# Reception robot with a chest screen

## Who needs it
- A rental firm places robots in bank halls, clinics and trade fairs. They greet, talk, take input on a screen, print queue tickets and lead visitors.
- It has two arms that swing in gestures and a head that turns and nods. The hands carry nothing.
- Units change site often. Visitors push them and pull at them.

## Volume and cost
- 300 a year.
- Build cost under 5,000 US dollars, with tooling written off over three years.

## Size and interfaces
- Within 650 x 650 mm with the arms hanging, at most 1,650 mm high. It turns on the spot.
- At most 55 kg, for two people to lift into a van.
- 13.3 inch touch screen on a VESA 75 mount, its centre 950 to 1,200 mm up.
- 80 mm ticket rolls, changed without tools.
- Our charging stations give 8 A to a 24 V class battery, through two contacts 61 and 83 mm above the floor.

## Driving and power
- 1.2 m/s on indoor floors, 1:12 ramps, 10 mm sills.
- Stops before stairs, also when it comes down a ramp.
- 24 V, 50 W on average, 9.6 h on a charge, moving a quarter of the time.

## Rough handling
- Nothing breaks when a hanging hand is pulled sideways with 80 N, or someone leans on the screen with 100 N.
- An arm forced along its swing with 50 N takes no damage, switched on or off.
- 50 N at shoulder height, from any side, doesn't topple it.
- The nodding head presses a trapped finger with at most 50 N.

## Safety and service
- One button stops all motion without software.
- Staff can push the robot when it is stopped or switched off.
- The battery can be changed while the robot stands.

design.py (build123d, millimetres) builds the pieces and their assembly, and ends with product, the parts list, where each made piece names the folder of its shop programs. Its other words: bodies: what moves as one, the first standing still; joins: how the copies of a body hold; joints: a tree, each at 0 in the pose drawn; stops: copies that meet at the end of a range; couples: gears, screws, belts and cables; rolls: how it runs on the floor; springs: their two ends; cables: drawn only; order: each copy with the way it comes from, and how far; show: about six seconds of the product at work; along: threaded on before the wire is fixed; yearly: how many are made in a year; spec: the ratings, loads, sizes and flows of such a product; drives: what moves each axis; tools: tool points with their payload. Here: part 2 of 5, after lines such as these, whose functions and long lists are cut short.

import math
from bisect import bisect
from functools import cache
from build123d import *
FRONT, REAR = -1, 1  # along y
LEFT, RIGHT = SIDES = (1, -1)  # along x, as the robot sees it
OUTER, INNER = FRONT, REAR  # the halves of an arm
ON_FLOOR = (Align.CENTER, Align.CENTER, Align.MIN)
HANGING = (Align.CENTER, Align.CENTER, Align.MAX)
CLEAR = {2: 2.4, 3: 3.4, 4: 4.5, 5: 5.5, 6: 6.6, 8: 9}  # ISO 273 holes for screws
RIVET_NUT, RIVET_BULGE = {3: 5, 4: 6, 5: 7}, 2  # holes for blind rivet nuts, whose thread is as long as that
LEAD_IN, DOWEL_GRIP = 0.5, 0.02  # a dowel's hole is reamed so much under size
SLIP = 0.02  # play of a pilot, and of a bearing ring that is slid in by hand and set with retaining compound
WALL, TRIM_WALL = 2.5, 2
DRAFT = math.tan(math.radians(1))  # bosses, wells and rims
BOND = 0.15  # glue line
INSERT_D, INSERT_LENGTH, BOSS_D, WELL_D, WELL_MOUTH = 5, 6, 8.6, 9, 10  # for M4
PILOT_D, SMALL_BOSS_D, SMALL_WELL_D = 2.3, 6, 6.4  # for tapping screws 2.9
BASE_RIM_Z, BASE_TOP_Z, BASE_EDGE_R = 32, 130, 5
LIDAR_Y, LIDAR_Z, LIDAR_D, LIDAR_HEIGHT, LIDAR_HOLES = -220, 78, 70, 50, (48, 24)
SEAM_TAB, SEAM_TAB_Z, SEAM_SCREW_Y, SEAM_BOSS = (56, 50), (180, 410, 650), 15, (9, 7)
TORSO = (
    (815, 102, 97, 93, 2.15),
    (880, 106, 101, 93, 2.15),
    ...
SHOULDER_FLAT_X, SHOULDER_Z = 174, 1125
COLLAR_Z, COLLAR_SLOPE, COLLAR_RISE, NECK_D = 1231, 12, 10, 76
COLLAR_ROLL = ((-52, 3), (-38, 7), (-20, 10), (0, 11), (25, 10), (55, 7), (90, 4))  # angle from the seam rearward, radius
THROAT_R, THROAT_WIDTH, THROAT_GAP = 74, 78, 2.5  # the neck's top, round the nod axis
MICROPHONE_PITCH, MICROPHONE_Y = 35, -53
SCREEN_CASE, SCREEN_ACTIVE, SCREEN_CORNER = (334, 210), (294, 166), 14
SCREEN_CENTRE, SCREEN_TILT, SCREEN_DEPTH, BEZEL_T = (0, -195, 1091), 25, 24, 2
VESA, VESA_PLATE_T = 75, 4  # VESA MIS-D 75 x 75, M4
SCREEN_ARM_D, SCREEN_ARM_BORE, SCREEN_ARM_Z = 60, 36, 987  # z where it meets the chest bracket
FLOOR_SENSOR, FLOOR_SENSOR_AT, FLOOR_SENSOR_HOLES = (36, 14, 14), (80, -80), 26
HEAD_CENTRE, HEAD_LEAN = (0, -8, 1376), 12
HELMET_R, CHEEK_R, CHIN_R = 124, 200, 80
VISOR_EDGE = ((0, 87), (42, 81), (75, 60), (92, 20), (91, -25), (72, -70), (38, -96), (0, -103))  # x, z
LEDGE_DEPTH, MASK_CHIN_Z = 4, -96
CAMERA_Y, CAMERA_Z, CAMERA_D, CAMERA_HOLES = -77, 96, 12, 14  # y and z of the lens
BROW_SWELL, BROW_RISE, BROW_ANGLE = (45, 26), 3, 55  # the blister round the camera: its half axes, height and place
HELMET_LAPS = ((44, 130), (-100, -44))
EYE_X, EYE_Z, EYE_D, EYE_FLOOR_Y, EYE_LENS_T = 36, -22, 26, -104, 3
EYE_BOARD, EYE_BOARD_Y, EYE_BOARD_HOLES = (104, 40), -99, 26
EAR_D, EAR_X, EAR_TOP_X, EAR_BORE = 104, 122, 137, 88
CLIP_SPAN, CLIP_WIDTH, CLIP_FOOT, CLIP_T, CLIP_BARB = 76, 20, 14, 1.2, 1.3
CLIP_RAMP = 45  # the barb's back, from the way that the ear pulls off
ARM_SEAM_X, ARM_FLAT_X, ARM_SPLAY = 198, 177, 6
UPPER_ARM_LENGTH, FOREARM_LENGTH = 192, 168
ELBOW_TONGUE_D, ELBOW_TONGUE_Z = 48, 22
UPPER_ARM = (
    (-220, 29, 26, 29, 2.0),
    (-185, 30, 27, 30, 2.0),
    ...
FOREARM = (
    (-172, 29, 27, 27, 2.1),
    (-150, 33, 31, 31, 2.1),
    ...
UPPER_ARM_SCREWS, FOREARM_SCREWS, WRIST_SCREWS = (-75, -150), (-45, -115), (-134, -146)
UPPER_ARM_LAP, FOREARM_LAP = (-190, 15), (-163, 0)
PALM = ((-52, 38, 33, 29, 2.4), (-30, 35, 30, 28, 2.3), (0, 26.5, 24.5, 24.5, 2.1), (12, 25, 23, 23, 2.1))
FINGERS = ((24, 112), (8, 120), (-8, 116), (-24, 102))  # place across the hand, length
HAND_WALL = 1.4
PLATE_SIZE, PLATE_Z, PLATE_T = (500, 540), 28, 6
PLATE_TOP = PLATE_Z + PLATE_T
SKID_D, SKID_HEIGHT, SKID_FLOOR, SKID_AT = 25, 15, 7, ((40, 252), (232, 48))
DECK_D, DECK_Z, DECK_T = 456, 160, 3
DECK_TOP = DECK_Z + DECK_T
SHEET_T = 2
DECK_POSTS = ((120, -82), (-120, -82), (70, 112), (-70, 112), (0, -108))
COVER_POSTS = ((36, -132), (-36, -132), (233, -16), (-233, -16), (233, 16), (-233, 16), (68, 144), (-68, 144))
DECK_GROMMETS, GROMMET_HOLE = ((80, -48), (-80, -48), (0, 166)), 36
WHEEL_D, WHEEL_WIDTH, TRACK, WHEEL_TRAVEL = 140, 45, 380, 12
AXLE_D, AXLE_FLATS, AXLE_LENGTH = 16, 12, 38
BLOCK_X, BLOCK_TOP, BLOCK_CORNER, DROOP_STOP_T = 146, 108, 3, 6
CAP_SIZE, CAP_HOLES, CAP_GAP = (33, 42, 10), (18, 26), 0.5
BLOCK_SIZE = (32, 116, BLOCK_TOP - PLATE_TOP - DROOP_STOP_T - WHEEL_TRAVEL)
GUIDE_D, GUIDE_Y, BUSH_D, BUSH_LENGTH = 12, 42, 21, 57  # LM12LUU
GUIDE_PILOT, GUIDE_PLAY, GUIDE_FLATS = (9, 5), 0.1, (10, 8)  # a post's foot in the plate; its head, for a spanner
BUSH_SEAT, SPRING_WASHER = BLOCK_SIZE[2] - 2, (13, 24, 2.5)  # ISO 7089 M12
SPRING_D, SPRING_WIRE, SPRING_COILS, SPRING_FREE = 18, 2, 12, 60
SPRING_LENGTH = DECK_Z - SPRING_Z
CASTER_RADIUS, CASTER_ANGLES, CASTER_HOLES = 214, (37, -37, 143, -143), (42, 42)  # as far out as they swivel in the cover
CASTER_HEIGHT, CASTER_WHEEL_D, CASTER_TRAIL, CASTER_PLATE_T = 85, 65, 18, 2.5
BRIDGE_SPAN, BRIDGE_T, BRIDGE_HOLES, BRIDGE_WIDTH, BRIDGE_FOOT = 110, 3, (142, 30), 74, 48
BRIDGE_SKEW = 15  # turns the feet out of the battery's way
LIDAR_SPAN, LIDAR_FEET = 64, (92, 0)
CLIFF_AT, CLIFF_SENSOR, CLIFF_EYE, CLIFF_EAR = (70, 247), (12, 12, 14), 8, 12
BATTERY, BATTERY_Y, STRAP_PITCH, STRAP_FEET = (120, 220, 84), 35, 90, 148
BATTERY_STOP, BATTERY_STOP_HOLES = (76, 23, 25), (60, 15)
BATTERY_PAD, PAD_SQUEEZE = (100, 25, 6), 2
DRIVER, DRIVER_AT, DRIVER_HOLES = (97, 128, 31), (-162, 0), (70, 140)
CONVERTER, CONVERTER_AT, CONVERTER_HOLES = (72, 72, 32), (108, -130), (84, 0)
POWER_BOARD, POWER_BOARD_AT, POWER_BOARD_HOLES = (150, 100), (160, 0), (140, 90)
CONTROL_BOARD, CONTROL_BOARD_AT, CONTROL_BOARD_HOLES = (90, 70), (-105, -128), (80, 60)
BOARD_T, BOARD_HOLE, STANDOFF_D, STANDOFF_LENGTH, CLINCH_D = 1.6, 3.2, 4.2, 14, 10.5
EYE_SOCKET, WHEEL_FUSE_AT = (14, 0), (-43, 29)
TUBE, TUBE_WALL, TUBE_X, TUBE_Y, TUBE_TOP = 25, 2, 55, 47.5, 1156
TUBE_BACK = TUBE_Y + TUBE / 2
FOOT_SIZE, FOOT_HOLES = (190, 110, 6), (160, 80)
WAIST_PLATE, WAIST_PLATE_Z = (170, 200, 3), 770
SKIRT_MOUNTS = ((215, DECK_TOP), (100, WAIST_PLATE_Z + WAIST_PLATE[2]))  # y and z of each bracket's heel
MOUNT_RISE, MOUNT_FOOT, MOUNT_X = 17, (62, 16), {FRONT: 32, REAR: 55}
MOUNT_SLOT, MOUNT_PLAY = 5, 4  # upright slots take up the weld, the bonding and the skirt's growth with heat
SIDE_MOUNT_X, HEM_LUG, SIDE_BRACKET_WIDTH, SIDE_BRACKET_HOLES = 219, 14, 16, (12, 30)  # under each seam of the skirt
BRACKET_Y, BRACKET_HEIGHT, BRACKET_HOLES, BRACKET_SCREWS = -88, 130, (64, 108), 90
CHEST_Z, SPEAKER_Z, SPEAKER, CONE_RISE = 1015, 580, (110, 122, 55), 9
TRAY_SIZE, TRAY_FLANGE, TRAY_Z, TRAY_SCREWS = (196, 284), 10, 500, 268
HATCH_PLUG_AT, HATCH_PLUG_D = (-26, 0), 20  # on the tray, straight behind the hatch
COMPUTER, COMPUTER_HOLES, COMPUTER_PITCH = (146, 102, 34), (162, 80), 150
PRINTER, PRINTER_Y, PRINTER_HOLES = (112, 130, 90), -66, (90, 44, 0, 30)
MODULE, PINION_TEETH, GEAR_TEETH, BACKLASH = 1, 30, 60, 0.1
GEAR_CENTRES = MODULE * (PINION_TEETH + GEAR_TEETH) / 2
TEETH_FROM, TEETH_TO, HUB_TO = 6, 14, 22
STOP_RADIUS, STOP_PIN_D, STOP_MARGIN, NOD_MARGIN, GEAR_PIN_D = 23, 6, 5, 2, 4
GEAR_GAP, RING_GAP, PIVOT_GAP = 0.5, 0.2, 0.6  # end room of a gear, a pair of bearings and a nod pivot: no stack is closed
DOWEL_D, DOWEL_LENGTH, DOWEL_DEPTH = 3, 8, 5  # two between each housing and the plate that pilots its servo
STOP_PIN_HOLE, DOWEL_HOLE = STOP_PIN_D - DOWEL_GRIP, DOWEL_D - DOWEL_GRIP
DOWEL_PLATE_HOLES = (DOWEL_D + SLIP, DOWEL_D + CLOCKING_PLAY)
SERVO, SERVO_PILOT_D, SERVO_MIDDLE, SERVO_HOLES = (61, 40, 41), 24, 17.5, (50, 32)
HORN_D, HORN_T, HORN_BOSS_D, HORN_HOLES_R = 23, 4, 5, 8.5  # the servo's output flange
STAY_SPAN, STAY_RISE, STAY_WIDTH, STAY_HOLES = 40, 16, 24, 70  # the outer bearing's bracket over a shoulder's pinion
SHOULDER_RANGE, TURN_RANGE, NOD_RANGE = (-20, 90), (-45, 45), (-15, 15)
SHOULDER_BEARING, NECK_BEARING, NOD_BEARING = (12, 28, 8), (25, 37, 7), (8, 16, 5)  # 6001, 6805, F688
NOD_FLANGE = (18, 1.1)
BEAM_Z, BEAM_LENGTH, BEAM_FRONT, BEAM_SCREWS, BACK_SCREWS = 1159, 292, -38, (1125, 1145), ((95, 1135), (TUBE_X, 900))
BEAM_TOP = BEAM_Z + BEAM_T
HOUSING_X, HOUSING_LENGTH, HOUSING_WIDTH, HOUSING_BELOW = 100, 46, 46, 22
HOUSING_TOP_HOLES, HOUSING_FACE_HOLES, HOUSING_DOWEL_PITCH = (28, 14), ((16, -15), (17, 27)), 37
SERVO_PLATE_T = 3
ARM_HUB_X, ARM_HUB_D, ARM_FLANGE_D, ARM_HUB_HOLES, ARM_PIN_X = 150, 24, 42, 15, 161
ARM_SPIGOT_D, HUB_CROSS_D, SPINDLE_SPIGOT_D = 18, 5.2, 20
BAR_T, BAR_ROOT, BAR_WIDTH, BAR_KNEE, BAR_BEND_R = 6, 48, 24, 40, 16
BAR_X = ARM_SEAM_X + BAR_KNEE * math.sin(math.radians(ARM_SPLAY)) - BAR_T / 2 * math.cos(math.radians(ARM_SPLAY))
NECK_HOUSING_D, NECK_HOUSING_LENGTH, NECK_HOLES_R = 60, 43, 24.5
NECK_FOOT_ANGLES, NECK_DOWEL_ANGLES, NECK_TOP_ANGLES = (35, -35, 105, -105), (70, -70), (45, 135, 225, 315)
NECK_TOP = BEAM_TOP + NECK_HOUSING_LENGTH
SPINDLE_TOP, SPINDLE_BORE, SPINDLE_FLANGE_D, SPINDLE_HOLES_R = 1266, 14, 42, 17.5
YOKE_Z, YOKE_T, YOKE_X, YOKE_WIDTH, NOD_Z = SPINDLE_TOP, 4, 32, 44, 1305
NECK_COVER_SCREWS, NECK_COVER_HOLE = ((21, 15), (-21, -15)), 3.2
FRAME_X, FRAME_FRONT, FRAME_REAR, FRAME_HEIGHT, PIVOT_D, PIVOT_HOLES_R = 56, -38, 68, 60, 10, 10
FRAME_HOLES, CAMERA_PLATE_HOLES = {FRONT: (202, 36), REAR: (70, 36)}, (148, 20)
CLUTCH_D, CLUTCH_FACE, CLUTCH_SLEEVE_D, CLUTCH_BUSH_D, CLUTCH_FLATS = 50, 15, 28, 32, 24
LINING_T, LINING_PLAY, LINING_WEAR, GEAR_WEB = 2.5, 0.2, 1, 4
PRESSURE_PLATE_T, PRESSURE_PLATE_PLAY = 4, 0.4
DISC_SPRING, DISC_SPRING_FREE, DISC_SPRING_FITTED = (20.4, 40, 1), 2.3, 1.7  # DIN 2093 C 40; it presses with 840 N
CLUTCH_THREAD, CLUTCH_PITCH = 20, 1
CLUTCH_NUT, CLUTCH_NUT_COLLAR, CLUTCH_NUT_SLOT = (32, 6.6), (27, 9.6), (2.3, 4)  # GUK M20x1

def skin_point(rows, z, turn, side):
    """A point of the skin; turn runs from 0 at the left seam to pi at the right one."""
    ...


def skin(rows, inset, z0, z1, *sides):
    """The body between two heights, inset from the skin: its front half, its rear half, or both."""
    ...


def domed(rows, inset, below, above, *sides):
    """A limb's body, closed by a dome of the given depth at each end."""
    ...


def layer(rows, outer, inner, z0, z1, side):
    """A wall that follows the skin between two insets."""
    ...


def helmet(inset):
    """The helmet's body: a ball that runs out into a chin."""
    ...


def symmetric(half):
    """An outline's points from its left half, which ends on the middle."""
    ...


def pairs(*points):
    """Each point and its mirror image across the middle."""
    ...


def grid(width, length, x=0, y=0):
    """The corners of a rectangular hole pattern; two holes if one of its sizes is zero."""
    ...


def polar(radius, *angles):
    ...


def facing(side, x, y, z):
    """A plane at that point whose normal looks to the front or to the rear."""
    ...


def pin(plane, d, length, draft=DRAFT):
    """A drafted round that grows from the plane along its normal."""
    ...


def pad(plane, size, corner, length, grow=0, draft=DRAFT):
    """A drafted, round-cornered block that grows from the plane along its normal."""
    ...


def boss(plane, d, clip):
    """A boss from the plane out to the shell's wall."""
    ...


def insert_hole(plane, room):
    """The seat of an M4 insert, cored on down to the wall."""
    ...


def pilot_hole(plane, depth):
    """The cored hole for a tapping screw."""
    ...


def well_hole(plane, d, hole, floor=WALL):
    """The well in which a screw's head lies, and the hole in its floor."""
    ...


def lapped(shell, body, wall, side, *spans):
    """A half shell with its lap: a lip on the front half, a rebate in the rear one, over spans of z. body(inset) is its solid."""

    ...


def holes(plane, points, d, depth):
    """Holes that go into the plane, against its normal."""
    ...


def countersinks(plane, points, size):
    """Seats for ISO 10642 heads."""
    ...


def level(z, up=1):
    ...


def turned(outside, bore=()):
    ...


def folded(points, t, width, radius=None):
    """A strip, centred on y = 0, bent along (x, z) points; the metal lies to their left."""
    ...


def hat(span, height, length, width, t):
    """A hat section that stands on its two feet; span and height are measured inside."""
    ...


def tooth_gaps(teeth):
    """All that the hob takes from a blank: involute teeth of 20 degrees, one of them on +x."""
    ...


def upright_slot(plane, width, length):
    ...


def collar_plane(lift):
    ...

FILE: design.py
def make_collar():
    """The blue yoke: a floor round the neck, and a bib that lies behind the neckline."""
    bodies = []
    for inset in (0, TRIM_WALL):
        with BuildPart() as body:
            add(skin(TORSO, WALL + 0.6 + inset, 1125 - inset, 1255, FRONT, REAR))
            split(bisect_by=collar_plane(-inset), keep=Keep.BOTTOM)
            fillet(body.faces().filter_by(GeomType.PLANE).sort_by(Axis.Z)[-1].edges(), 9 - inset)
        bodies.append(body.part)
    with BuildPart() as waste:
        with BuildSketch(collar_plane(-7)):
            Rectangle(500, 400)
        extrude(amount=-160)
        with BuildSketch(Plane.XZ):
            Polygon(*symmetric([(34, 1134), (92, 1230)]), align=None)
        extrude(amount=200, mode=Mode.SUBTRACT)
    with BuildPart() as collar:
        add(bodies[0])
        add([bodies[1], waste.part], mode=Mode.SUBTRACT)
        add(pin(level(NECK_TOP), NECK_D + 5 + 2 * TRIM_WALL, 50).split(collar_plane(-1), Keep.BOTTOM))
        add(well_hole(level(NECK_TOP), NECK_D + 5, SPINDLE_FLANGE_D + 1, TRIM_WALL), mode=Mode.SUBTRACT)
        add(holes(level(NECK_TOP + 3), polar(NECK_HOLES_R, *NECK_TOP_ANGLES), CLEAR[3], 4), mode=Mode.SUBTRACT)
        add(holes(level(COLLAR_Z), [((k - 1.5) * MICROPHONE_PITCH, MICROPHONE_Y) for k in range(4)], 3, 20), mode=Mode.SUBTRACT)
    return collar.part


SPINDLE_HOLES = polar(SPINDLE_HOLES_R, *NECK_TOP_ANGLES)


def make_neck_cover():
    """A tube that opens into a bowl round the nod axis, which keeps fingers out of the helmet at every angle."""
    height, axis = YOKE_Z - NECK_TOP - 6, NOD_Z - YOKE_Z
    with BuildPart() as cover:
        for wall, mode in ((0, Mode.ADD), (TRIM_WALL, Mode.SUBTRACT)):
            with BuildSketch(level(axis)):
                Circle(THROAT_R - wall)
                Rectangle(THROAT_WIDTH - 2 * wall, THROAT_R + 1, align=(Align.CENTER, Align.MIN), mode=Mode.INTERSECT)
            revolve(axis=Axis((0, 0, axis), (-1, 0, 0)), revolution_arc=180, mode=mode)
        with Locations((0, 0, axis)):  # room for the nod gear
            Cylinder(MODULE * GEAR_TEETH / 2 + 4, THROAT_WIDTH, rotation=(0, 90, 0), mode=Mode.SUBTRACT)
        Cylinder(NECK_D / 2, height, align=HANGING)
        add(pin(level(-height), NECK_D - 2 * TRIM_WALL, height - TRIM_WALL, 0), mode=Mode.SUBTRACT)
        add([pin(Plane((x, y, -10)), SMALL_BOSS_D, 9, 0) for x, y in NECK_COVER_SCREWS])
        add(holes(level(0), [(0, 0)], SPINDLE_FLANGE_D + 0.6, 3), mode=Mode.SUBTRACT)
        add(holes(level(0), NECK_COVER_SCREWS, PILOT_D, 10), mode=Mode.SUBTRACT)
    return cover.part


def neckline_point(angle):
    """On the torso's top edge, at an angle from the left seam rearward."""
    side, turn = (FRONT, abs(angle)) if angle < 0 else (REAR, angle)
    z = COLLAR_Z
    for _ in range(8):
        at = skin_point(TORSO, z, math.radians(turn), side)
        z -= collar_plane(COLLAR_RISE).to_local_coords(at).Z
    return at


@cache
def collar_roll():
    """The raised rim round the neck; bonded on each half of the torso, as it would undercut their moulds"""
    stations = symmetric([(*(neckline_point(angle) - Vector(0, 0, 1.5)), r) for angle, r in COLLAR_ROLL])
    path = Edge.make_spline([at for *at, _ in stations])
    with BuildPart() as roll:
        for *at, r in stations:
            way = path.tangent_at(Vector(at))
            with BuildSketch(Plane(at, x_dir=way.cross(Vector(0, 0, 1)).cross(way) * -1, z_dir=way)):
                Circle(r)
        loft()
        add(skin(TORSO, -BOND, 1200, 1261, FRONT, REAR).split(collar_plane(COLLAR_RISE + BOND), Keep.BOTTOM), mode=Mode.SUBTRACT)
    return roll.part


def make_collar_roll():
    with BuildPart() as roll:
        add(collar_roll())
        split(bisect_by=facing(REAR, 0, BOND, 0))
    return roll.part


def collar_tip(hand):
    with BuildPart() as tip:
        add(collar_roll())
        split(bisect_by=facing(FRONT, 0, -BOND, 0))
        split(bisect_by=Plane((0, 0, 0), z_dir=(hand, 0, 0)))
    return tip.part


def make_left_collar_tip():
    return collar_tip(LEFT)


def make_right_collar_tip():
    return collar_tip(RIGHT)


# ---------------------------------------------------------------- Screen; its face lies on z = 0

SCREEN = Pos(SCREEN_CENTRE) * Rot(90 - SCREEN_TILT, 0, 0)
SCREEN_ARM_FOOT = Plane(SCREEN).to_local_coords(Vector(0, BRACKET_Y, SCREEN_ARM_Z))
SCREEN_ARM_LENGTH = -SCREEN_ARM_FOOT.Z - SCREEN_DEPTH - VESA_PLATE_T
SCREEN_ARM_HOLES, SCREEN_FOOT_HOLES = polar(24, 45, 135, 225, 315), grid(46, 18, 0, 3)
SCREEN_ARM_MITRE = Plane(Pos(0, 0, -SCREEN_ARM_LENGTH) * Rot(SCREEN_TILT, 180, 0))


def make_screen_case():
    sections = ((-BEZEL_T, 0), (-11, 0.4), (-SCREEN_DEPTH, 16))  # z, and how far the outline has drawn in
    with BuildPart() as case:
        for wall, mode in ((0, Mode.ADD), (WALL, Mode.SUBTRACT)):
            for (z, less), lift in zip(sections, (0, 0.47, 1)):
                with BuildSketch(Plane.XY.offset(z + wall * lift)):
                    inset = less + wall * (0.36 if lift == 1 else 1)
                    RectangleRounded(SCREEN_CASE[0] - 2 * inset, SCREEN_CASE[1] - 2 * inset, SCREEN_CORNER - wall)
            loft(ruled=True, mode=mode)
        back = level(-SCREEN_DEPTH, -1)
        add([pin(Plane((x, y, 1 - SCREEN_DEPTH)), BOSS_D + 0.4, 9, -DRAFT) for x, y in grid(VESA, VESA)])
        for y in (-70, 70):  # ribs behind the display
            for x in (-95, 95):
                add(pad(Plane((x, y, 1 - SCREEN_DEPTH)), (70, 1.6), 0.5, SCREEN_DEPTH - 8.2, 0, -DRAFT * 0.6))
        add(holes(back, grid(VESA, VESA), INSERT_D, 8), mode=Mode.SUBTRACT)
        add(holes(back, [(0, -SCREEN_ARM_FOOT.Y)], 30, WALL), mode=Mode.SUBTRACT)
        floor = level(WALL - SCREEN_DEPTH)
        add(holes(floor, grid(FLOOR_SENSOR_HOLES, 0, *FLOOR_SENSOR_AT), CLEAR[3], WALL), mode=Mode.SUBTRACT)
        add(holes(floor, [FLOOR_SENSOR_AT], 8, WALL), mode=Mode.SUBTRACT)
    return case.part


def make_screen_bezel():
    with BuildPart() as bezel:
        with BuildSketch():
            RectangleRounded(*SCREEN_CASE, SCREEN_CORNER)
            RectangleRounded(SCREEN_ACTIVE[0] + 0.6, SCREEN_ACTIVE[1] + 0.6, 1, mode=Mode.SUBTRACT)
        extrude(amount=BEZEL_T)
    return bezel.part


def make_vesa_plate():
    arm = [(x, y + SCREEN_ARM_FOOT.Y) for x, y in SCREEN_ARM_HOLES]
    with BuildPart() as plate:
        with BuildSketch():
            with Locations((0, -17)):
                RectangleRounded(VESA + 18, 128, 9)
            with Locations((0, SCREEN_ARM_FOOT.Y)):
                Circle(15, mode=Mode.SUBTRACT)
        extrude(amount=VESA_PLATE_T)
        add(holes(level(VESA_PLATE_T), grid(VESA, VESA) + arm, CLEAR[4], VESA_PLATE_T), mode=Mode.SUBTRACT)
        add(countersinks(level(VESA_PLATE_T), arm, 4), mode=Mode.SUBTRACT)
    return plate.part


def make_screen_arm():
    with BuildPart() as arm:
        Cylinder(SCREEN_ARM_D / 2, SCREEN_ARM_LENGTH + 20, align=HANGING)
        Hole(SCREEN_ARM_BORE / 2)
        split(bisect_by=SCREEN_ARM_MITRE, keep=Keep.BOTTOM)
        add(holes(level(0), SCREEN_ARM_HOLES, 4, 12), mode=Mode.SUBTRACT)
        add(holes(SCREEN_ARM_MITRE, SCREEN_FOOT_HOLES, 4, 12), mode=Mode.SUBTRACT)
    return arm.part


# ---------------------------------------------------------------- Head

HEAD = Pos(HEAD_CENTRE) * Rot(HEAD_LEAN, 0, 0)
HELMET_BOSSES = [facing(FRONT, x, FRAME_FRONT, z) for x, z in grid(*FRAME_HOLES[FRONT])]
HELMET_WELLS = [facing(REAR, x, FRAME_REAR, z) for x, z in grid(*FRAME_HOLES[REAR])]
EYES = [facing(FRONT, hand * EYE_X, EYE_FLOOR_Y, EYE_Z) for hand in SIDES]
EYE_BOSSES = [facing(FRONT, x, EYE_BOARD_Y, z) for x, z in grid(0, EYE_BOARD_HOLES, 0, EYE_Z)]


@cache
def visor_prism(grow, draft=1):
    """The visor's outline, grown or shrunk, drawn out to the front; draft 1 opens it that way, -1 closes it."""
    with BuildPart() as prism:
        for depth in (20, 150):
            size = 1 + (grow + draft * (depth - 85) * DRAFT) / 95
            with BuildSketch(Plane.XZ.offset(depth)):
                with BuildLine():
                    Spline([(x * size, z * size) for x, z in symmetric(VISOR_EDGE)], periodic=True)
                make_face()
        loft(ruled=True)
    return prism.part


def throat_opening(side):
    """The helmet's edge keeps its gap to the neck's bowl as it nods."""
    half = THROAT_WIDTH / 2 + THROAT_GAP
    with BuildPart() as opening:
        with BuildSketch(level(-70)):
            Polygon(*symmetric([(half + 2.5, -side), (half - 1.5, side * 90)])[::side], align=None)
        extrude(amount=-80)
        add(HEAD.inverse() * Pos(0, 0, NOD_Z) * Rot(0, -90, 0) * Solid.make_sphere(THROAT_R + THROAT_GAP), mode=Mode.INTERSECT)
    return opening.part


def brow_swell(inset):
    with BuildPart() as swell:
        with BuildSketch():
            Ellipse(*(half - inset for half in BROW_SWELL))
            split(bisect_by=Plane.XZ)
        revolve(axis=Axis.X)
    return Rot(-BROW_ANGLE, 0, 0) * Pos(0, BROW_SWELL[1] - HELMET_R - BROW_RISE) * Rot(0, 90, 180) * swell.part


def helmet_half(side):
    seam = facing(side, 0, 0, 0)
    with BuildPart() as shell:
        add(helmet(0))
        add(helmet(WALL), mode=Mode.SUBTRACT)
        split(bisect_by=seam)
        add(throat_opening(side), mode=Mode.SUBTRACT)
        with BuildSketch(Plane.YZ):  # a notch for each ear's clip
            end, half = side * (CLIP_WIDTH / 2 + 0.3), CLIP_SPAN / 2
            mouth = half + CLIP_WIDTH * DRAFT
            Polygon(*[(-side, -mouth), (end, -half), (end, half), (-side, mouth)][::side], align=None)
        extrude(amount=EAR_TOP_X, both=True, mode=Mode.SUBTRACT)
    return lapped(shell.part, lambda inset: helmet(inset).split(seam), WALL, side, *HELMET_LAPS)


def make_helmet_front():
    with BuildPart() as shell:
        add(helmet_half(FRONT))
        add(brow_swell(0) - helmet(1))
        add(brow_swell(WALL + 2), mode=Mode.SUBTRACT)
        add((visor_prism(2) & helmet(1)) - helmet(LEDGE_DEPTH) - throat_opening(FRONT))
        add(visor_prism(0) - helmet(TRIM_WALL + BOND), mode=Mode.SUBTRACT)
        add(visor_prism(-5), mode=Mode.SUBTRACT)
        add([boss(plane, BOSS_D, helmet(1.3)) for plane in HELMET_BOSSES])
        for plane in HELMET_BOSSES:
            add(insert_hole(plane, helmet(WALL + 0.3)), mode=Mode.SUBTRACT)
        add(pin(facing(FRONT, 0, -55, CAMERA_Z), CAMERA_D + 0.4, 40), mode=Mode.SUBTRACT)
    return shell.part


def make_helmet_rear():
    with BuildPart() as shell:
        add(helmet_half(REAR))
        add([boss(plane, WELL_D + 4, helmet(1)) for plane in HELMET_WELLS])
        for plane in HELMET_WELLS:
            add(well_hole(plane, WELL_D, CLEAR[4]), mode=Mode.SUBTRACT)
    return shell.part


def make_visor():
    with BuildPart() as visor:
        add(visor_prism(-0.6, -1) & helmet(0))
        add(helmet(TRIM_WALL), mode=Mode.SUBTRACT)
    return visor.part


def make_face_mask():
    outside = LEDGE_DEPTH + BOND
    with BuildPart() as mask:
        add(visor_prism(0, -1) & helmet(outside))
        add(helmet(outside + TRIM_WALL), mode=Mode.SUBTRACT)
        split(bisect_by=Plane((0, 0, MASK_CHIN_Z), z_dir=(0, DRAFT, 1)))  # clears the neck's bowl
        add([boss(eye, EYE_D + 3.6, helmet(outside + 1)) for eye in EYES])
        add([boss(plane, SMALL_BOSS_D - 0.6, helmet(outside + 1)) for plane in EYE_BOSSES])
        for eye in EYES:
            add(well_hole(eye, EYE_D + 0.4, EYE_D - 6, TRIM_WALL), mode=Mode.SUBTRACT)
        add([pilot_hole(plane, 18) for plane in EYE_BOSSES], mode=Mode.SUBTRACT)
    return mask.part


def make_eye_lens():
    with BuildPart() as lens:
        Cylinder(EYE_D / 2, EYE_LENS_T, align=ON_FLOOR)
    return lens.part


def make_ear_ring():
    """Along z from the helmet's centre; its foot is drawn out toward the visor."""
    with BuildPart() as ring:
        for wall, mode in ((0, Mode.ADD), (TRIM_WALL, Mode.SUBTRACT)):
            for z, shift, high, long in ((96, 8, 55, 63.5), (106, 8, 54.5, 63), (EAR_X, 0, EAR_D / 2, EAR_D / 2 + 0.1)):
                with BuildSketch(level(z - wall)):
                    with Locations((0, -shift)):
                        Ellipse(high - wall * 0.8, long - wall * 0.8)
            loft(ruled=True, mode=mode)
        Sphere(HELMET_R + 0.05, rotation=(0, 90, 0), mode=Mode.SUBTRACT)
        add(holes(level(EAR_X), [(0, 0)], EAR_BORE, 5), mode=Mode.SUBTRACT)
    return ring.part


EAR_HOLLOW = (0, EAR_TOP_X - EAR_X - TRIM_WALL), (EAR_BORE / 2 - BOND - 1.6, 2.8)  # r, z: crown and foot of the cap's inside


def make_ear_cap():
    rim, spigot, top = EAR_D / 2 - 1.5, EAR_BORE / 2 - BOND, EAR_TOP_X - EAR_X
    with BuildPart() as cap:
        with BuildSketch(Plane.XZ):
            with BuildLine():
                TangentArc((0, top), (rim, 1.2), tangent=(1, 0))
                Polyline((rim, 1.2), (rim + 0.05, 0), (spigot, 0), (spigot - 0.05, -3), (spigot - 1.4, -3), EAR_HOLLOW[1])
                TangentArc(*EAR_HOLLOW, tangent=(1, 0))
                Line(EAR_HOLLOW[0], (0, top))
            make_face()
        revolve(axis=Axis.Z)
    return cap.part


def make_ear_clip():
    """Two, bonded into each cap, snap into the helmet; their ramps let the ear pull off, to free the halves"""
    (_, crown), (reach, foot) = EAR_HOLLOW
    radius, edge = (reach**2 + (crown - foot) ** 2) / (2 * (crown - foot)), CLIP_SPAN / 2
    catch = math.sqrt((HELMET_R - WALL) ** 2 - edge**2 - (CLIP_WIDTH / 2) ** 2) - EAR_X
    barb, dome = edge + CLIP_BARB, Pos(0, 0, crown - radius) * Rot(0, 90, 0)
    crest = catch - CLIP_BARB / math.tan(math.radians(CLIP_RAMP))
    with BuildPart() as hollow:
        Box(2 * (edge - CLIP_T), CLIP_WIDTH, 40)
        add(dome * Solid.make_sphere(radius - BOND - WALL), mode=Mode.INTERSECT)
    with BuildPart() as clip:
        with BuildSketch(Plane.XZ):
            hook = [(edge - 0.3, crest - 3.5), (barb, crest - 0.7), (barb, crest), (edge, catch), (edge, 15)]
            Polygon(*symmetric(hook), align=None)
        extrude(amount=CLIP_WIDTH / 2, both=True)
        add(dome * Solid.make_sphere(radius - BOND), mode=Mode.INTERSECT)
        add(hollow.part, mode=Mode.SUBTRACT)
        split(bisect_by=Plane.YZ.offset(edge - CLIP_FOOT))
    return clip.part


# ---------------------------------------------------------------- Arms: z along the limb, -y outward

ARM_AXIS = Plane(Rot(ARM_SPLAY, 0, 0) * Plane.XZ.location)  # square to the shoulder's axis, looking outward


@cache
def upper_arm_body(inset, half):
    with BuildPart() as body:
        add(domed(UPPER_ARM, inset, 28, 72, half))
        if half == INNER:
            split(bisect_by=ARM_AXIS.offset(ARM_FLAT_X - ARM_SEAM_X + inset))
    return body.part


def bar_seats(half, heights):
    return [facing(half, 0, half * BAR_T / 2, z) for z in heights]

def arm_shell(wall, half, heights, clip):
    """A half shell with what clamps it to the arm bar: bosses in the outer half, screw wells in the inner one."""
    with BuildPart() as shell:
        add(wall)
        for seat in bar_seats(half, heights):
            if half == OUTER:
                add(boss(seat, SMALL_BOSS_D - 0.6, clip))
                add(pilot_hole(seat, 22), mode=Mode.SUBTRACT)
            else:
                add(boss(seat, SMALL_WELL_D + 3.4, clip))
                add(well_hole(seat, SMALL_WELL_D, CLEAR[3]), mode=Mode.SUBTRACT)
    return shell.part


def upper_arm_half(half):
    with BuildPart() as wall:
        add(upper_arm_body(0, half))
        add(upper_arm_body(TRIM_WALL, half), mode=Mode.SUBTRACT)
        add(pad(facing(half, 0, -half, -UPPER_ARM_LENGTH - 26), (58, 36), 2, BAR_T / 2 + 2, 0, -DRAFT), mode=Mode.SUBTRACT)
        if half == INNER:
            add(pin(facing(INNER, 0, 5, 2), ARM_HUB_D + 10, 30), mode=Mode.SUBTRACT)
    shell = lapped(wall.part, lambda inset: upper_arm_body(inset, OUTER), TRIM_WALL, half, UPPER_ARM_LAP)
    return arm_shell(shell, half, UPPER_ARM_SCREWS, upper_arm_body(1, half))


def make_upper_arm_outer():
    return upper_arm_half(OUTER)


def make_upper_arm_inner():
    return upper_arm_half(INNER)


def forearm_half(half):
    with BuildPart() as cheek:  # rises over the elbow, and ends in a round tongue on the outside
        Box(120, 120, 3 * FOREARM_LENGTH)
        split(bisect_by=Plane(Pos(0, 0, 8) * Rot(-35, 0, 0)), keep=Keep.BOTTOM)
        add(pin(facing(OUTER, 0, 0, ELBOW_TONGUE_Z), ELBOW_TONGUE_D, 50))
    with BuildPart() as wall:
        add(layer(FOREARM, 0, TRIM_WALL, -FOREARM_LENGTH - 2, 48, half))
        add(cheek.part, mode=Mode.INTERSECT)
        split(bisect_by=Plane((0, 0, -FOREARM_LENGTH), z_dir=(0, -half * DRAFT, 1)))
    shell = lapped(wall.part, lambda inset: skin(FOREARM, inset, -FOREARM_LENGTH, 8, OUTER), TRIM_WALL, half, FOREARM_LAP)
    return arm_shell(shell, half, FOREARM_SCREWS, skin(FOREARM, 1, -FOREARM_LENGTH, 0, half))


def make_forearm_outer():
    return forearm_half(OUTER)


def make_forearm_inner():
    return forearm_half(INNER)


def finger(points, width, thick, inset):
    """A finger along three points, tapering to a round tip."""
    path = Edge.make_spline(points)
    stations = [(k / 5 * (1 - thick / path.length), 1 - 0.04 * k) for k in range(6)]
    stations += [(1 - (thick - (thick - inset) * math.sin(a)) / path.length, 0.8 * math.cos(a)) for a in (0.45, 0.9, 1.3)]
    return Solid.make_loft(
        [Wire([Edge.make_ellipse((width - inset) * size, (thick - inset) * size, Plane(path @ t))]) for t, size in stations]
    )


def hand_bodies(inset):
    fingers = [finger([(x * 0.96, -9, -26), (x, -18, -66), (x * 0.94, -14, -long)], 7.4, 13, inset) for x, long in FINGERS]
    thumb = finger([(9, 13, -24), (12, 20, -58), (14, 20, -102)], 12, 10, inset)
    return [domed(PALM, inset, 18, 8, OUTER, INNER), *fingers, thumb]


@cache
def make_right_hand():
    screws = [(0, z + FOREARM_LENGTH) for z in WRIST_SCREWS]
    palm, *fingers = hand_bodies(HAND_WALL)
    with BuildPart() as hand:
        add(hand_bodies(0))
        with BuildSketch(facing(OUTER, 0, -BAR_T / 2, 24)):  # the tongue that is screwed to the arm bar
            RectangleRounded(BAR_WIDTH, 34, 3)
        extrude(amount=8)
        add([palm.split(level(5), Keep.BOTTOM), *fingers], mode=Mode.SUBTRACT)  # the wrist stays solid
        add(holes(facing(INNER, 0, 0, 0), screws, PILOT_D, 12), mode=Mode.SUBTRACT)
        add(holes(level(14), [(9, 9), (-9, 9)], 9, 12), mode=Mode.SUBTRACT)  # the powder's way out
    return hand.part


def make_left_hand():
    with BuildPart() as hand:
        mirror(make_right_hand(), Plane.YZ)
    return hand.part


# ---------------------------------------------------------------- Chassis

BOTH_SIDES = [Rot(0, 0, 0), Rot(0, 0, 180)]
CASTER_PLACES = [
    Rot(0, 0, angle) * Pos(0, CASTER_RADIUS) * Rot(0, 0, way * BRIDGE_SKEW) for angle, way in zip(CASTER_ANGLES, (1, -1, -1, 1))
]
SKIDS = [at for x, y in SKID_AT for at in grid(2 * x, 2 * y)]
BRIDGE_SCREWS = [tuple((place * Pos(at)).position)[:2] for place in CASTER_PLACES for at in grid(*BRIDGE_HOLES)]
CASTER_SCREWS = polar(math.hypot(*CASTER_HOLES) / 2, 0, 90, 180, 270)
GUIDE_POSTS, BUMP_STOPS = grid(2 * BLOCK_X, 2 * GUIDE_Y), grid(2 * BLOCK_X, 0)
STRAP_SCREWS, LIDAR_SCREWS = grid(STRAP_FEET, STRAP_PITCH, 0, BATTERY_Y), grid(*LIDAR_FEET, 0, LIDAR_Y)
POWER_BOARD_SCREWS = grid(*POWER_BOARD_HOLES) + grid(0, POWER_BOARD_HOLES[1])
CONTROL_BOARD_SCREWS, EYE_BOARD_SCREWS = grid(*CONTROL_BOARD_HOLES), grid(0, EYE_BOARD_HOLES)
STANDOFFS = [
    *grid(*DRIVER_HOLES, *DRIVER_AT),
    *((POWER_BOARD_AT[0] - y, POWER_BOARD_AT[1] + x) for x, y in POWER_BOARD_SCREWS),
    *grid(*CONTROL_BOARD_HOLES, *CONTROL_BOARD_AT),
]
FOOT_BOLTS, CONVERTER_SCREWS = grid(*FOOT_HOLES, 0, TUBE_Y), grid(*CONVERTER_HOLES, *CONVERTER_AT)
PRINTER_SCREWS = [(x, y + PRINTER_Y) for x, y in grid(*PRINTER_HOLES)]
BATTERY_STOP_SCREWS = grid(BATTERY_STOP_HOLES[0], BATTERY[1] + 2 * BATTERY_STOP_HOLES[1], 0, BATTERY_Y)
CLIFF_EYES, CLIFF_SCREWS = (grid(2 * (CLIFF_AT[0] + out), 2 * CLIFF_AT[1]) for out in (0, CLIFF_EAR))
SIDE_BRACKET_SCREWS = pairs(*((SIDE_MOUNT_X, HEM_LUG / 2 + reach) for reach in SIDE_BRACKET_HOLES))
BEAM_LEAD_HOLE, LEAD_HOLE_D, WAIST_GROMMET = (120, 42), 16, (0, TUBE_Y)


def mount_screws(y, sides=(FRONT, REAR)):
    return pairs(*((MOUNT_FOOT[0], side * (y - MOUNT_FOOT[1])) for side in sides))


def pierce(t, *patterns):
    """Through holes in a plate that lies on z = 0, from pairs of points and diameter."""
    return [hole for points, d in patterns for hole in holes(level(t), points, d, t)]


def make_bottom_plate():
    """Its edge is the foremost part of the chassis; a key reaches the lidar's screws through it."""
    notch = BRIDGE_SPAN - 4
    with BuildPart() as plate:
        with BuildSketch():
            SlotOverall(*PLATE_SIZE[::-1], rotation=90)
            with Locations(*(place * Pos(0, notch / 2) for place in CASTER_PLACES)):
                SlotCenterToCenter(notch, notch, rotation=90, mode=Mode.SUBTRACT)
            with Locations(*grid(TRACK, 0)):
                RectangleRounded(WHEEL_WIDTH + 8, WHEEL_D + 4, 5, mode=Mode.SUBTRACT)
            with Locations(*grid(2 * BLOCK_X + 10, 0)):
                RectangleRounded(CAP_SIZE[0] + 18, CAP_SIZE[1] + 4, 5, mode=Mode.SUBTRACT)
        extrude(amount=PLATE_T)
        add(pierce(PLATE_T, (DECK_POSTS, CLEAR[6]), (COVER_POSTS, CLEAR[4])), mode=Mode.SUBTRACT)
        add(pierce(PLATE_T, (GUIDE_POSTS, GUIDE_PILOT[0]), (SKIDS, 5)), mode=Mode.SUBTRACT)
        add(pierce(PLATE_T, (BRIDGE_SCREWS + STRAP_SCREWS + LIDAR_SCREWS + BATTERY_STOP_SCREWS, 4)), mode=Mode.SUBTRACT)
        add(pierce(PLATE_T, (CLIFF_EYES, CLIFF_EYE + 0.4), (CLIFF_SCREWS, 3)), mode=Mode.SUBTRACT)
        add(pierce(PLATE_T, (grid(*LIDAR_HOLES, 0, LIDAR_Y), 10)), mode=Mode.SUBTRACT)
    return plate.part


def make_deck():
    tapped = mount_screws(SKIRT_MOUNTS[0][0]) + SIDE_BRACKET_SCREWS + CONVERTER_SCREWS
    driver_ways = [*COVER_POSTS[:2], *COVER_POSTS[-2:], *BATTERY_STOP_SCREWS[:2]]
    with BuildPart() as deck:
        Cylinder(DECK_D / 2, DECK_T, align=ON_FLOOR)
        add(pierce(DECK_T, ([*DECK_POSTS, *GUIDE_POSTS], CLEAR[6]), (BUMP_STOPS, CLEAR[4])), mode=Mode.SUBTRACT)
        add(pierce(DECK_T, (DECK_GROMMETS, GROMMET_HOLE), (tapped, 3), (driver_ways, 12)), mode=Mode.SUBTRACT)
        add(pierce(DECK_T, (STANDOFFS, STANDOFF_D), (FOOT_BOLTS, CLINCH_D)), mode=Mode.SUBTRACT)
    return deck.part


# Posts: size of the bar, length, the thread in each end, and whether the bar is a hexagon, for gripper and spanner
DECK_POST = 13, DECK_Z - PLATE_TOP, 6, True
COVER_POST = 10, BASE_TOP_Z - WALL - PLATE_TOP, 4, True
BUMP_STOP = 10, DECK_Z - BLOCK_TOP - WHEEL_TRAVEL, 4, True
GUIDE_POST = GUIDE_D, DECK_Z - PLATE_TOP + GUIDE_PILOT[1], 6, False  # h6 as sold
THREAD_DEPTH, CORNERS = 2.5, 1.16  # diameters; a hexagon across its corners, over its size


def post(size, length, thread, hexagon):
    with BuildPart() as rod:
        add(turned(((size * CORNERS if hexagon else size, 0, length),)))
        if hexagon:
            with BuildSketch():
                RegularPolygon(size / 2, 6, major_radius=False)
            extrude(amount=length, mode=Mode.INTERSECT)
        for end in (level(0, -1), level(length)):
            add(holes(end, [(0, 0)], thread, THREAD_DEPTH * thread), mode=Mode.SUBTRACT)
    return rod.part


def make_deck_post():
    return post(*DECK_POST)


def make_cover_post():
    return post(*COVER_POST)


def make_bump_stop():
    return post(*BUMP_STOP)


def make_guide_post():
    """A pilot at its foot stands in the bottom plate; a spanner holds the flats at its head, which no ball runs over."""
    (pilot, reach), (across, depth), (d, length, thread, _) = GUIDE_PILOT, GUIDE_FLATS, GUIDE_POST
    with BuildPart() as rod:
        add(turned(((pilot - GUIDE_PLAY, 0, reach), (d, reach, length))))
        with Locations(*((0, side * (across + d) / 2, length) for side in SIDES)):
            Box(d, d, depth, align=HANGING, mode=Mode.SUBTRACT)
        for end in (level(0, -1), level(length)):
            add(holes(end, [(0, 0)], thread, THREAD_DEPTH * thread), mode=Mode.SUBTRACT)
    return rod.part


def make_droop_stop():
    with BuildPart() as ring:
        Cylinder(GUIDE_D + 1, DROOP_STOP_T, align=ON_FLOOR)
        Hole(GUIDE_D / 2 + 0.15)
    return ring.part


# Steps in the block's underside: width, depth
AXLE_SLOT = (AXLE_D + 0.1, (WHEEL_D + AXLE_FLATS) / 2 - BLOCK_TOP + BLOCK_SIZE[2])
CAP_RECESS = (CAP_SIZE[1] + 2, AXLE_SLOT[1] - AXLE_FLATS + CAP_GAP)


def make_axle_block():
    """Deep over the axle, so that the clamp doesn't tilt the bushes."""
    with BuildPart() as block:
        Box(*BLOCK_SIZE, align=HANGING)
        fillet(block.edges().filter_by(Axis.Z), BLOCK_CORNER)
        with Locations((0, 0, -BLOCK_SIZE[2])):
            for step in (CAP_RECESS, AXLE_SLOT):
                Box(BLOCK_SIZE[0], *step, align=ON_FLOOR, mode=Mode.SUBTRACT)
        with Locations(*grid(0, 2 * GUIDE_Y)):
            Hole(GUIDE_D / 2 + 1)
            CounterSinkHole(BUSH_D / 2, BUSH_D / 2 + LEAD_IN, BUSH_SEAT, 90)
        add(holes(level(CAP_RECESS[1] - BLOCK_SIZE[2], -1), grid(*CAP_HOLES), 5, 5 * THREAD_DEPTH), mode=Mode.SUBTRACT)
    return block.part


def make_axle_cap():
    with BuildPart() as cap:
        with BuildSketch():
            RectangleRounded(*CAP_SIZE[:2], 4)
        extrude(amount=CAP_SIZE[2])
        add(pierce(CAP_SIZE[2], (grid(*CAP_HOLES), CLEAR[5])), mode=Mode.SUBTRACT)
    return cap.part


def make_wheel_spring():
    with BuildPart() as spring:
        Cylinder(SPRING_D / 2, SPRING_LENGTH, align=ON_FLOOR)
        Hole(SPRING_D / 2 - SPRING_WIRE)
    return spring.part


def make_caster_bridge():
    height, length = CASTER_HEIGHT - PLATE_TOP, BRIDGE_HOLES[0] + 14
    flank = symmetric([(length, BRIDGE_FOOT / 2), (BRIDGE_SPAN / 2 - 14, BRIDGE_FOOT / 2), (10, BRIDGE_WIDTH / 2)])
    with BuildPart() as bridge:
        add(hat(BRIDGE_SPAN, height, length, BRIDGE_WIDTH + 2, BRIDGE_T))
        with BuildSketch():
            Polygon(*flank, *((-x, -y) for x, y in flank), align=None)
        extrude(amount=CASTER_HEIGHT, mode=Mode.INTERSECT)
        add(pierce(height + BRIDGE_T, (grid(*BRIDGE_HOLES), CLEAR[4]), (CASTER_SCREWS, RIVET_NUT[5])), mode=Mode.SUBTRACT)
    return bridge.part


def make_lidar_bracket():
    height = LIDAR_Z - PLATE_TOP
    with BuildPart() as bracket:
        add(hat(LIDAR_SPAN, height - SHEET_T, LIDAR_FEET[0] + 14, 50, SHEET_T))
        add(pierce(height, (grid(*LIDAR_FEET), CLEAR[4]), (grid(*LIDAR_HOLES), CLEAR[3])), mode=Mode.SUBTRACT)
    return bracket.part


def make_battery_stop():
    """One at each end of the battery; without the rear one it slides out backward while the robot stands."""
    (width, foot, height), (pitch, reach) = BATTERY_STOP, BATTERY_STOP_HOLES
    with BuildPart() as stop:
        add(folded([(0, height), (0, 0), (foot, 0)], SHEET_T, width))
        add(pierce(SHEET_T, (grid(0, pitch, reach), CLEAR[4])), mode=Mode.SUBTRACT)
    return stop.part


STRAP_HEIGHT = BATTERY[2] + BATTERY_PAD[2] - PAD_SQUEEZE


def make_battery_strap():
    with BuildPart() as strap:
        add(hat(BATTERY[0] + 2, STRAP_HEIGHT, STRAP_FEET + 16, BATTERY_PAD[1], SHEET_T))
        add(pierce(SHEET_T, (grid(STRAP_FEET, 0), CLEAR[4])), mode=Mode.SUBTRACT)
    return strap.part


def bare_board(size, screws):
    with BuildPart() as board:
        with BuildSketch():
            Rectangle(*size)
        extrude(amount=BOARD_T)
        add(pierce(BOARD_T, (screws, BOARD_HOLE)), mode=Mode.SUBTRACT)
    return board.part


def make_power_board():
    with BuildPart() as board:
        add(bare_board(POWER_BOARD, POWER_BOARD_SCREWS))
        add(pierce(BOARD_T, ([WHEEL_FUSE_AT], 2.4)), mode=Mode.SUBTRACT)  # the fuse holder's peg
    return board.part


def make_control_board():
    return bare_board(CONTROL_BOARD, CONTROL_BOARD_SCREWS)


def make_eye_board():
    return bare_board(EYE_BOARD, EYE_BOARD_SCREWS)


# ---------------------------------------------------------------- Column

BRACKET_SIDE_SCREWS = [z + end * BRACKET_SCREWS / 2 for z in (SPEAKER_Z, CHEST_Z) for end in SIDES]
TRAY_HOLES = grid(2 * TUBE_X, TRAY_SCREWS)
COMPUTER_SCREWS = [at for end in SIDES for at in grid(*COMPUTER_HOLES, 0, end * COMPUTER_PITCH / 2)]
SCREEN_ARM = SCREEN * Pos(0, SCREEN_ARM_FOOT.Y, -SCREEN_DEPTH - VESA_PLATE_T)
SCREEN_ARM_SCREWS = [SCREEN_ARM * SCREEN_ARM_MITRE.location * Pos(x, y, SHEET_T) for x, y in SCREEN_FOOT_HOLES]
TUBE_FOOT, TUBE_CORNER = DECK_TOP + 1, 3


def make_column_tube():
    back = facing(REAR, 0, TUBE / 2, 0)
    with BuildPart() as tube:
        with BuildSketch(level(TUBE_FOOT)):
            RectangleRounded(TUBE, TUBE, TUBE_CORNER)
            RectangleRounded(TUBE - 2 * TUBE_WALL, TUBE - 2 * TUBE_WALL, TUBE_CORNER - TUBE_WALL, mode=Mode.SUBTRACT)
        extrude(amount=TUBE_TOP - TUBE_FOOT)
        add(holes(back, [(0, z) for z in BEAM_SCREWS], RIVET_NUT[5], TUBE_WALL), mode=Mode.SUBTRACT)
        add(holes(back, [(0, BACK_SCREWS[1][1]), *grid(0, TRAY_SCREWS, 0, TRAY_Z)], RIVET_NUT[4], TUBE_WALL), mode=Mode.SUBTRACT)
        add(holes(Plane.YZ.offset(TUBE / 2), [(0, z) for z in BRACKET_SIDE_SCREWS], RIVET_NUT[5], TUBE), mode=Mode.SUBTRACT)
    return tube.part


def column_plate(size, corner, tube_y, *patterns):
    with BuildPart() as plate:
        with BuildSketch():
            RectangleRounded(*size[:2], corner)
            with Locations(*grid(2 * TUBE_X, 0, 0, tube_y)):
                RectangleRounded(TUBE + 0.3, TUBE + 0.3, TUBE_CORNER, mode=Mode.SUBTRACT)
        extrude(amount=size[2])
        add(pierce(size[2], *patterns), mode=Mode.SUBTRACT)
    return plate.part


def make_column_foot():
    return column_plate(FOOT_SIZE, 12, 0, (grid(*FOOT_HOLES), CLEAR[8]))


def make_waist_plate():
    patterns = (mount_screws(SKIRT_MOUNTS[1][0]), 3), (PRINTER_SCREWS, CLEAR[4]), ([WAIST_GROMMET], GROMMET_HOLE)
    return column_plate(WAIST_PLATE, 16, TUBE_Y, *patterns)


def make_skirt_bracket():
    flange = Plane.YZ.offset(SHEET_T)
    with BuildPart() as bracket:
        add(folded([(0, MOUNT_RISE + 9), (0, 0), (MOUNT_FOOT[1] + 9, 0)], SHEET_T, 2 * MOUNT_FOOT[0] + 16))
        add(pierce(SHEET_T, (grid(0, 2 * MOUNT_FOOT[0], MOUNT_FOOT[1]), CLEAR[3])), mode=Mode.SUBTRACT)
        for at in pairs((MOUNT_X[FRONT], MOUNT_RISE)):
            add(upright_slot(flange.shift_origin(flange.from_local_coords(at)), MOUNT_SLOT, -SHEET_T), mode=Mode.SUBTRACT)
        add(holes(flange, pairs((MOUNT_X[REAR], MOUNT_RISE)), RIVET_NUT[4], SHEET_T), mode=Mode.SUBTRACT)
    return bracket.part


def make_side_bracket():
    rise = SEAM_TAB_Z[0] - DECK_TOP
    with BuildPart() as bracket:
        add(folded([(0, rise + 9), (0, 0), (SIDE_BRACKET_HOLES[1] + 6, 0)], SHEET_T, SIDE_BRACKET_WIDTH))
        add(pierce(SHEET_T, ([(reach, 0) for reach in SIDE_BRACKET_HOLES], CLEAR[3])), mode=Mode.SUBTRACT)
        add(upright_slot(Plane.YZ.shift_origin((0, 0, rise)), MOUNT_SLOT, SHEET_T), mode=Mode.SUBTRACT)
    return bracket.part


def make_front_bracket():
    """Reaches forward from the column; one carries chest and screen, the other the speaker."""
    half, reach = TUBE_X + TUBE / 2 + SHEET_T, TUBE_BACK - BRACKET_Y
    web = facing(FRONT, 0, 0, 0)
    arm = [(at.position.X, at.position.Z - CHEST_Z) for at in SCREEN_ARM_SCREWS]
    with BuildPart() as bracket:
        add(Rot(-90, 0, 0) * folded(symmetric([(-half, reach), (-half, 0)]), SHEET_T, BRACKET_HEIGHT))
        add(holes(web, grid(*BRACKET_HOLES) + arm, CLEAR[4], SHEET_T), mode=Mode.SUBTRACT)
        add(holes(web, [(0, SCREEN_ARM_Z - CHEST_Z)], 30, SHEET_T), mode=Mode.SUBTRACT)
        with BuildSketch(Plane.YZ):
            with Locations(*grid(0, BRACKET_SCREWS, TUBE_Y - BRACKET_Y)):
                Circle(CLEAR[5] / 2)
            with Locations((reach / 2 - 6, 0)):
                Circle(36)
        extrude(amount=half, both=True, mode=Mode.SUBTRACT)
    return bracket.part


def make_computer_tray():
    """Its flanges point forward, away from the computers' plugs."""
    half, back = TRAY_SIZE[0] / 2, facing(REAR, 0, SHEET_T, 0)
    with BuildPart() as tray:
        add(Rot(-90, 0, 0) * folded(symmetric([(SHEET_T - half, -TRAY_FLANGE), (SHEET_T - half, 0)]), SHEET_T, TRAY_SIZE[1]))
        add(holes(back, TRAY_HOLES, CLEAR[4], SHEET_T), mode=Mode.SUBTRACT)
        add(holes(back, [HATCH_PLUG_AT], HATCH_PLUG_D + 0.3, SHEET_T), mode=Mode.SUBTRACT)
        add(holes(back, COMPUTER_SCREWS, RIVET_NUT[4], SHEET_T), mode=Mode.SUBTRACT)
    return tray.part


# ---------------------------------------------------------------- Shoulder and neck drives
# Each drive has a frame on its joint's axis: z runs from the servo's seat to the gears, x toward the pinion.

SHOULDER_DRIVES = [turn * Plane((HOUSING_X, 0, SHOULDER_Z), x_dir=(0, 0, -1), z_dir=(-1, 0, 0)).location for turn in BOTH_SIDES]
TURN_DRIVE = level(BEAM_TOP, -1).location
NOD_DRIVES = [turn * Plane((YOKE_X, 0, NOD_Z), x_dir=(0, 0, 1), z_dir=(1, 0, 0)).location for turn in BOTH_SIDES]
SERVO_SCREWS = grid(*SERVO_HOLES, GEAR_CENTRES + SERVO_MIDDLE)
HOUSING_ABOVE = BEAM_Z - SHOULDER_Z
SERVO_PLATE_SCREWS = [(-z, y) for y, z in pairs(*HOUSING_FACE_HOLES)]
HOUSING_SCREWS = pairs(*grid(*HOUSING_TOP_HOLES, HOUSING_X + HOUSING_LENGTH / 2))
SHOULDER_PIN_ANGLES = [180 - hand * sum(SHOULDER_RANGE) / 2 for hand in SIDES]
ARM_HUB_SCREWS, PIVOT_SCREWS = polar(ARM_HUB_HOLES, 45, 135, 225, 315), polar(PIVOT_HOLES_R, 0, 120, 240)
HORN_SCREWS, STAY_SCREWS = polar(HORN_HOLES_R, 0, 90, 180, 270), grid(0, STAY_HOLES, GEAR_CENTRES)
SHOULDER_DOWELS, NECK_DOWELS = grid(0, HOUSING_DOWEL_PITCH), polar(NECK_HOLES_R, *NECK_DOWEL_ANGLES)
STAY_TOP = STAY_RISE + 2 * SERVO_PLATE_T
NOD_SEAT = NOD_BEARING[1] - 0.01  # N7
SEAT_SHOULDER = 2  # the lip behind a bearing's outer ring
SHOULDER_SEAT, NECK_SEAT = HOUSING_LENGTH - SEAT_SHOULDER, NECK_HOUSING_LENGTH - SEAT_SHOULDER

# Turned pieces: steps of (diameter, from, to), outside and bore
GEAR_RIM = (MODULE * (GEAR_TEETH + 2), TEETH_FROM, TEETH_TO)
PINION = (
    ((MODULE * (PINION_TEETH + 2), TEETH_FROM, TEETH_TO), (NOD_BEARING[0] - SLIP, TEETH_TO, STAY_TOP + 1)),
    ((HORN_BOSS_D, TEETH_FROM, STAY_TOP + 1),),
)
WEB_FROM = CLUTCH_FACE + LINING_T
WEB_TO = WEB_FROM + GEAR_WEB
PRESSURE_PLATE_FROM = WEB_TO + LINING_T
DISC_SPRING_FROM = PRESSURE_PLATE_FROM + PRESSURE_PLATE_T
CLUTCH_NUT_FROM = DISC_SPRING_FROM + DISC_SPRING_FITTED
FLATS_FROM, FLATS_TO = PRESSURE_PLATE_FROM - LINING_WEAR, DISC_SPRING_FROM - LINING_WEAR
CLUTCH_TO = math.ceil(CLUTCH_NUT_FROM + CLUTCH_NUT_COLLAR[1] + CLUTCH_PITCH)
SHOULDER_GEAR = (
    (GEAR_RIM, (MODULE * (GEAR_TEETH - 3), TEETH_TO, WEB_TO)),
    ((CLUTCH_D + 1, TEETH_FROM, WEB_FROM), (CLUTCH_BUSH_D, WEB_FROM, WEB_TO)),
)
CLUTCH_HUB = (
    (
        (16.5, GEAR_GAP, TEETH_FROM),
        (CLUTCH_D, TEETH_FROM, CLUTCH_FACE),
        (CLUTCH_SLEEVE_D - SLIP, CLUTCH_FACE, FLATS_TO),
        (CLUTCH_THREAD, FLATS_TO, CLUTCH_TO),
    ),
    ((SHOULDER_BEARING[0], GEAR_GAP, CLUTCH_TO),),
)
CLUTCH_BUSH = ((CLUTCH_BUSH_D - 0.04, CLUTCH_FACE, FLATS_FROM),), ((CLUTCH_SLEEVE_D, CLUTCH_FACE, FLATS_FROM),)
TURN_GEAR = ((28.5, GEAR_GAP, TEETH_FROM), GEAR_RIM, (39, TEETH_TO, HUB_TO)), ((NECK_BEARING[0], GEAR_GAP, HUB_TO),)
FRAME_SEAT = FRAME_X - YOKE_X
NOD_GEAR = (GEAR_RIM, (29, TEETH_TO, FRAME_SEAT)), ((PIVOT_D, TEETH_FROM, FRAME_SEAT),)
PIVOT_SHOULDER, PIVOT_HEAD = YOKE_T + NOD_FLANGE[1] + PIVOT_GAP, FRAME_SEAT + SHEET_T + 3
NOD_PIVOT = (
    (NOD_BEARING[0] - SLIP, -1, PIVOT_SHOULDER),
    (PIVOT_D - 0.04, PIVOT_SHOULDER, FRAME_SEAT + SHEET_T),
    (29, FRAME_SEAT + SHEET_T, PIVOT_HEAD),
)
HUB_START, HUB_FACE, ARM_PIN = HOUSING_X - ARM_HUB_X, HOUSING_X - BAR_X, HOUSING_X - ARM_PIN_X
SHOULDER_SHAFT = (
    (SHOULDER_BEARING[0] - 0.04, HUB_START - 24, HUB_START),
    (16.5, HUB_START, -SHOULDER_SEAT),
    (SHOULDER_BEARING[0], -SHOULDER_SEAT, 0),
    (SHOULDER_BEARING[0] - 0.04, 0, HUB_TO + 1),
)
ARM_HUB = (
    ((ARM_SPIGOT_D, HUB_FACE - BAR_T, HUB_FACE), (ARM_FLANGE_D, HUB_FACE, HUB_FACE + 8), (ARM_HUB_D, HUB_FACE + 8, HUB_START)),
    ((SHOULDER_BEARING[0], HUB_FACE - BAR_T, HUB_START),),
)
NECK_HOUSING = (
    ((NECK_HOUSING_D, 0, NECK_HOUSING_LENGTH),),
    ((NECK_BEARING[1] + SLIP, 0, NECK_SEAT), (NECK_BEARING[1] - 2 * SEAT_SHOULDER, NECK_SEAT, NECK_HOUSING_LENGTH)),
)
# Between two bearings the journal is relieved, and a spacer joins their inner rings
BEARING_PAIRS = (*SHOULDER_BEARING, SHOULDER_SEAT), (*NECK_BEARING, NECK_SEAT)

SHOULDER_SPACER, NECK_SPACER = (
    (((bore + 3.5, width - seat, -width - RING_GAP),), ((bore + 0.1, width - seat, -width - RING_GAP),))
    for bore, _, width, seat in BEARING_PAIRS
)
SHOULDER_RELIEF, NECK_RELIEF = ((bore - 0.4, width - seat + 2, -width - 2) for bore, _, width, seat in BEARING_PAIRS)
SPINDLE_FACE = BEAM_TOP - SPINDLE_TOP
SPINDLE = (
    (
        (SPINDLE_SPIGOT_D, SPINDLE_FACE - 5, SPINDLE_FACE),
        (SPINDLE_FLANGE_D, SPINDLE_FACE, SPINDLE_FACE + 6),
        (28.5, SPINDLE_FACE + 6, -NECK_SEAT),
        (NECK_BEARING[0], -NECK_SEAT, 0),
        (NECK_BEARING[0] - 0.04, 0, HUB_TO + 1),
    ),
    ((SPINDLE_BORE, SPINDLE_FACE - 5, HUB_TO + 1),),
)


def cross_hole(z, angle, d, radius, depth):
    """A hole across a turned piece, from its outside at that angle."""
    x, y = polar(1, angle)[0]
    return holes(Plane((x * radius, y * radius, z), z_dir=(x, y, 0)), [(0, 0)], d, depth)


def servo_seat(plane, t):
    """The servo's pilot and screw holes in a plate that lies on the drive's frame."""
    top = plane.offset(t)
    return holes(top, SERVO_SCREWS, CLEAR[3], t) + holes(top, [(GEAR_CENTRES, 0)], SERVO_PILOT_D, t)


def dowel_seats(plane, points):
    """Reamed blind holes, with the drill's lead under them."""
    return holes(plane, points, DOWEL_HOLE, DOWEL_DEPTH) + holes(plane, points, DOWEL_D - 0.2, DOWEL_DEPTH + 1)


def dowel_holes(t, points):
    """The locating hole and the clocking hole in the plate under a housing, both reamed."""
    return pierce(t, *(([at], d) for at, d in zip(points, DOWEL_PLATE_HOLES)))


def relief(d, start, end):
    return sleeve(d, d + 2, start, end)


def make_pinion():
    with BuildPart() as pinion:
        add(turned(*PINION))
        add(tooth_gaps(PINION_TEETH), mode=Mode.SUBTRACT)
        add(holes(level(TEETH_TO), HORN_SCREWS, CLEAR[3], TEETH_TO), mode=Mode.SUBTRACT)
    return pinion.part


def spur_gear(steps, *pin_angles):
    with BuildPart() as gear:
        add(turned(*steps))
        add(holes(level(TEETH_TO), polar(STOP_RADIUS, *pin_angles), STOP_PIN_HOLE, TEETH_TO), mode=Mode.SUBTRACT)
        add(tooth_gaps(GEAR_TEETH), mode=Mode.SUBTRACT)
    return gear.part


def make_shoulder_gear():
    """A cup that reaches over the clutch hub's flange; only the linings on its web carry its torque."""
    with BuildPart() as gear:
        add(turned(*SHOULDER_GEAR))
        add(tooth_gaps(GEAR_TEETH), mode=Mode.SUBTRACT)
    return gear.part
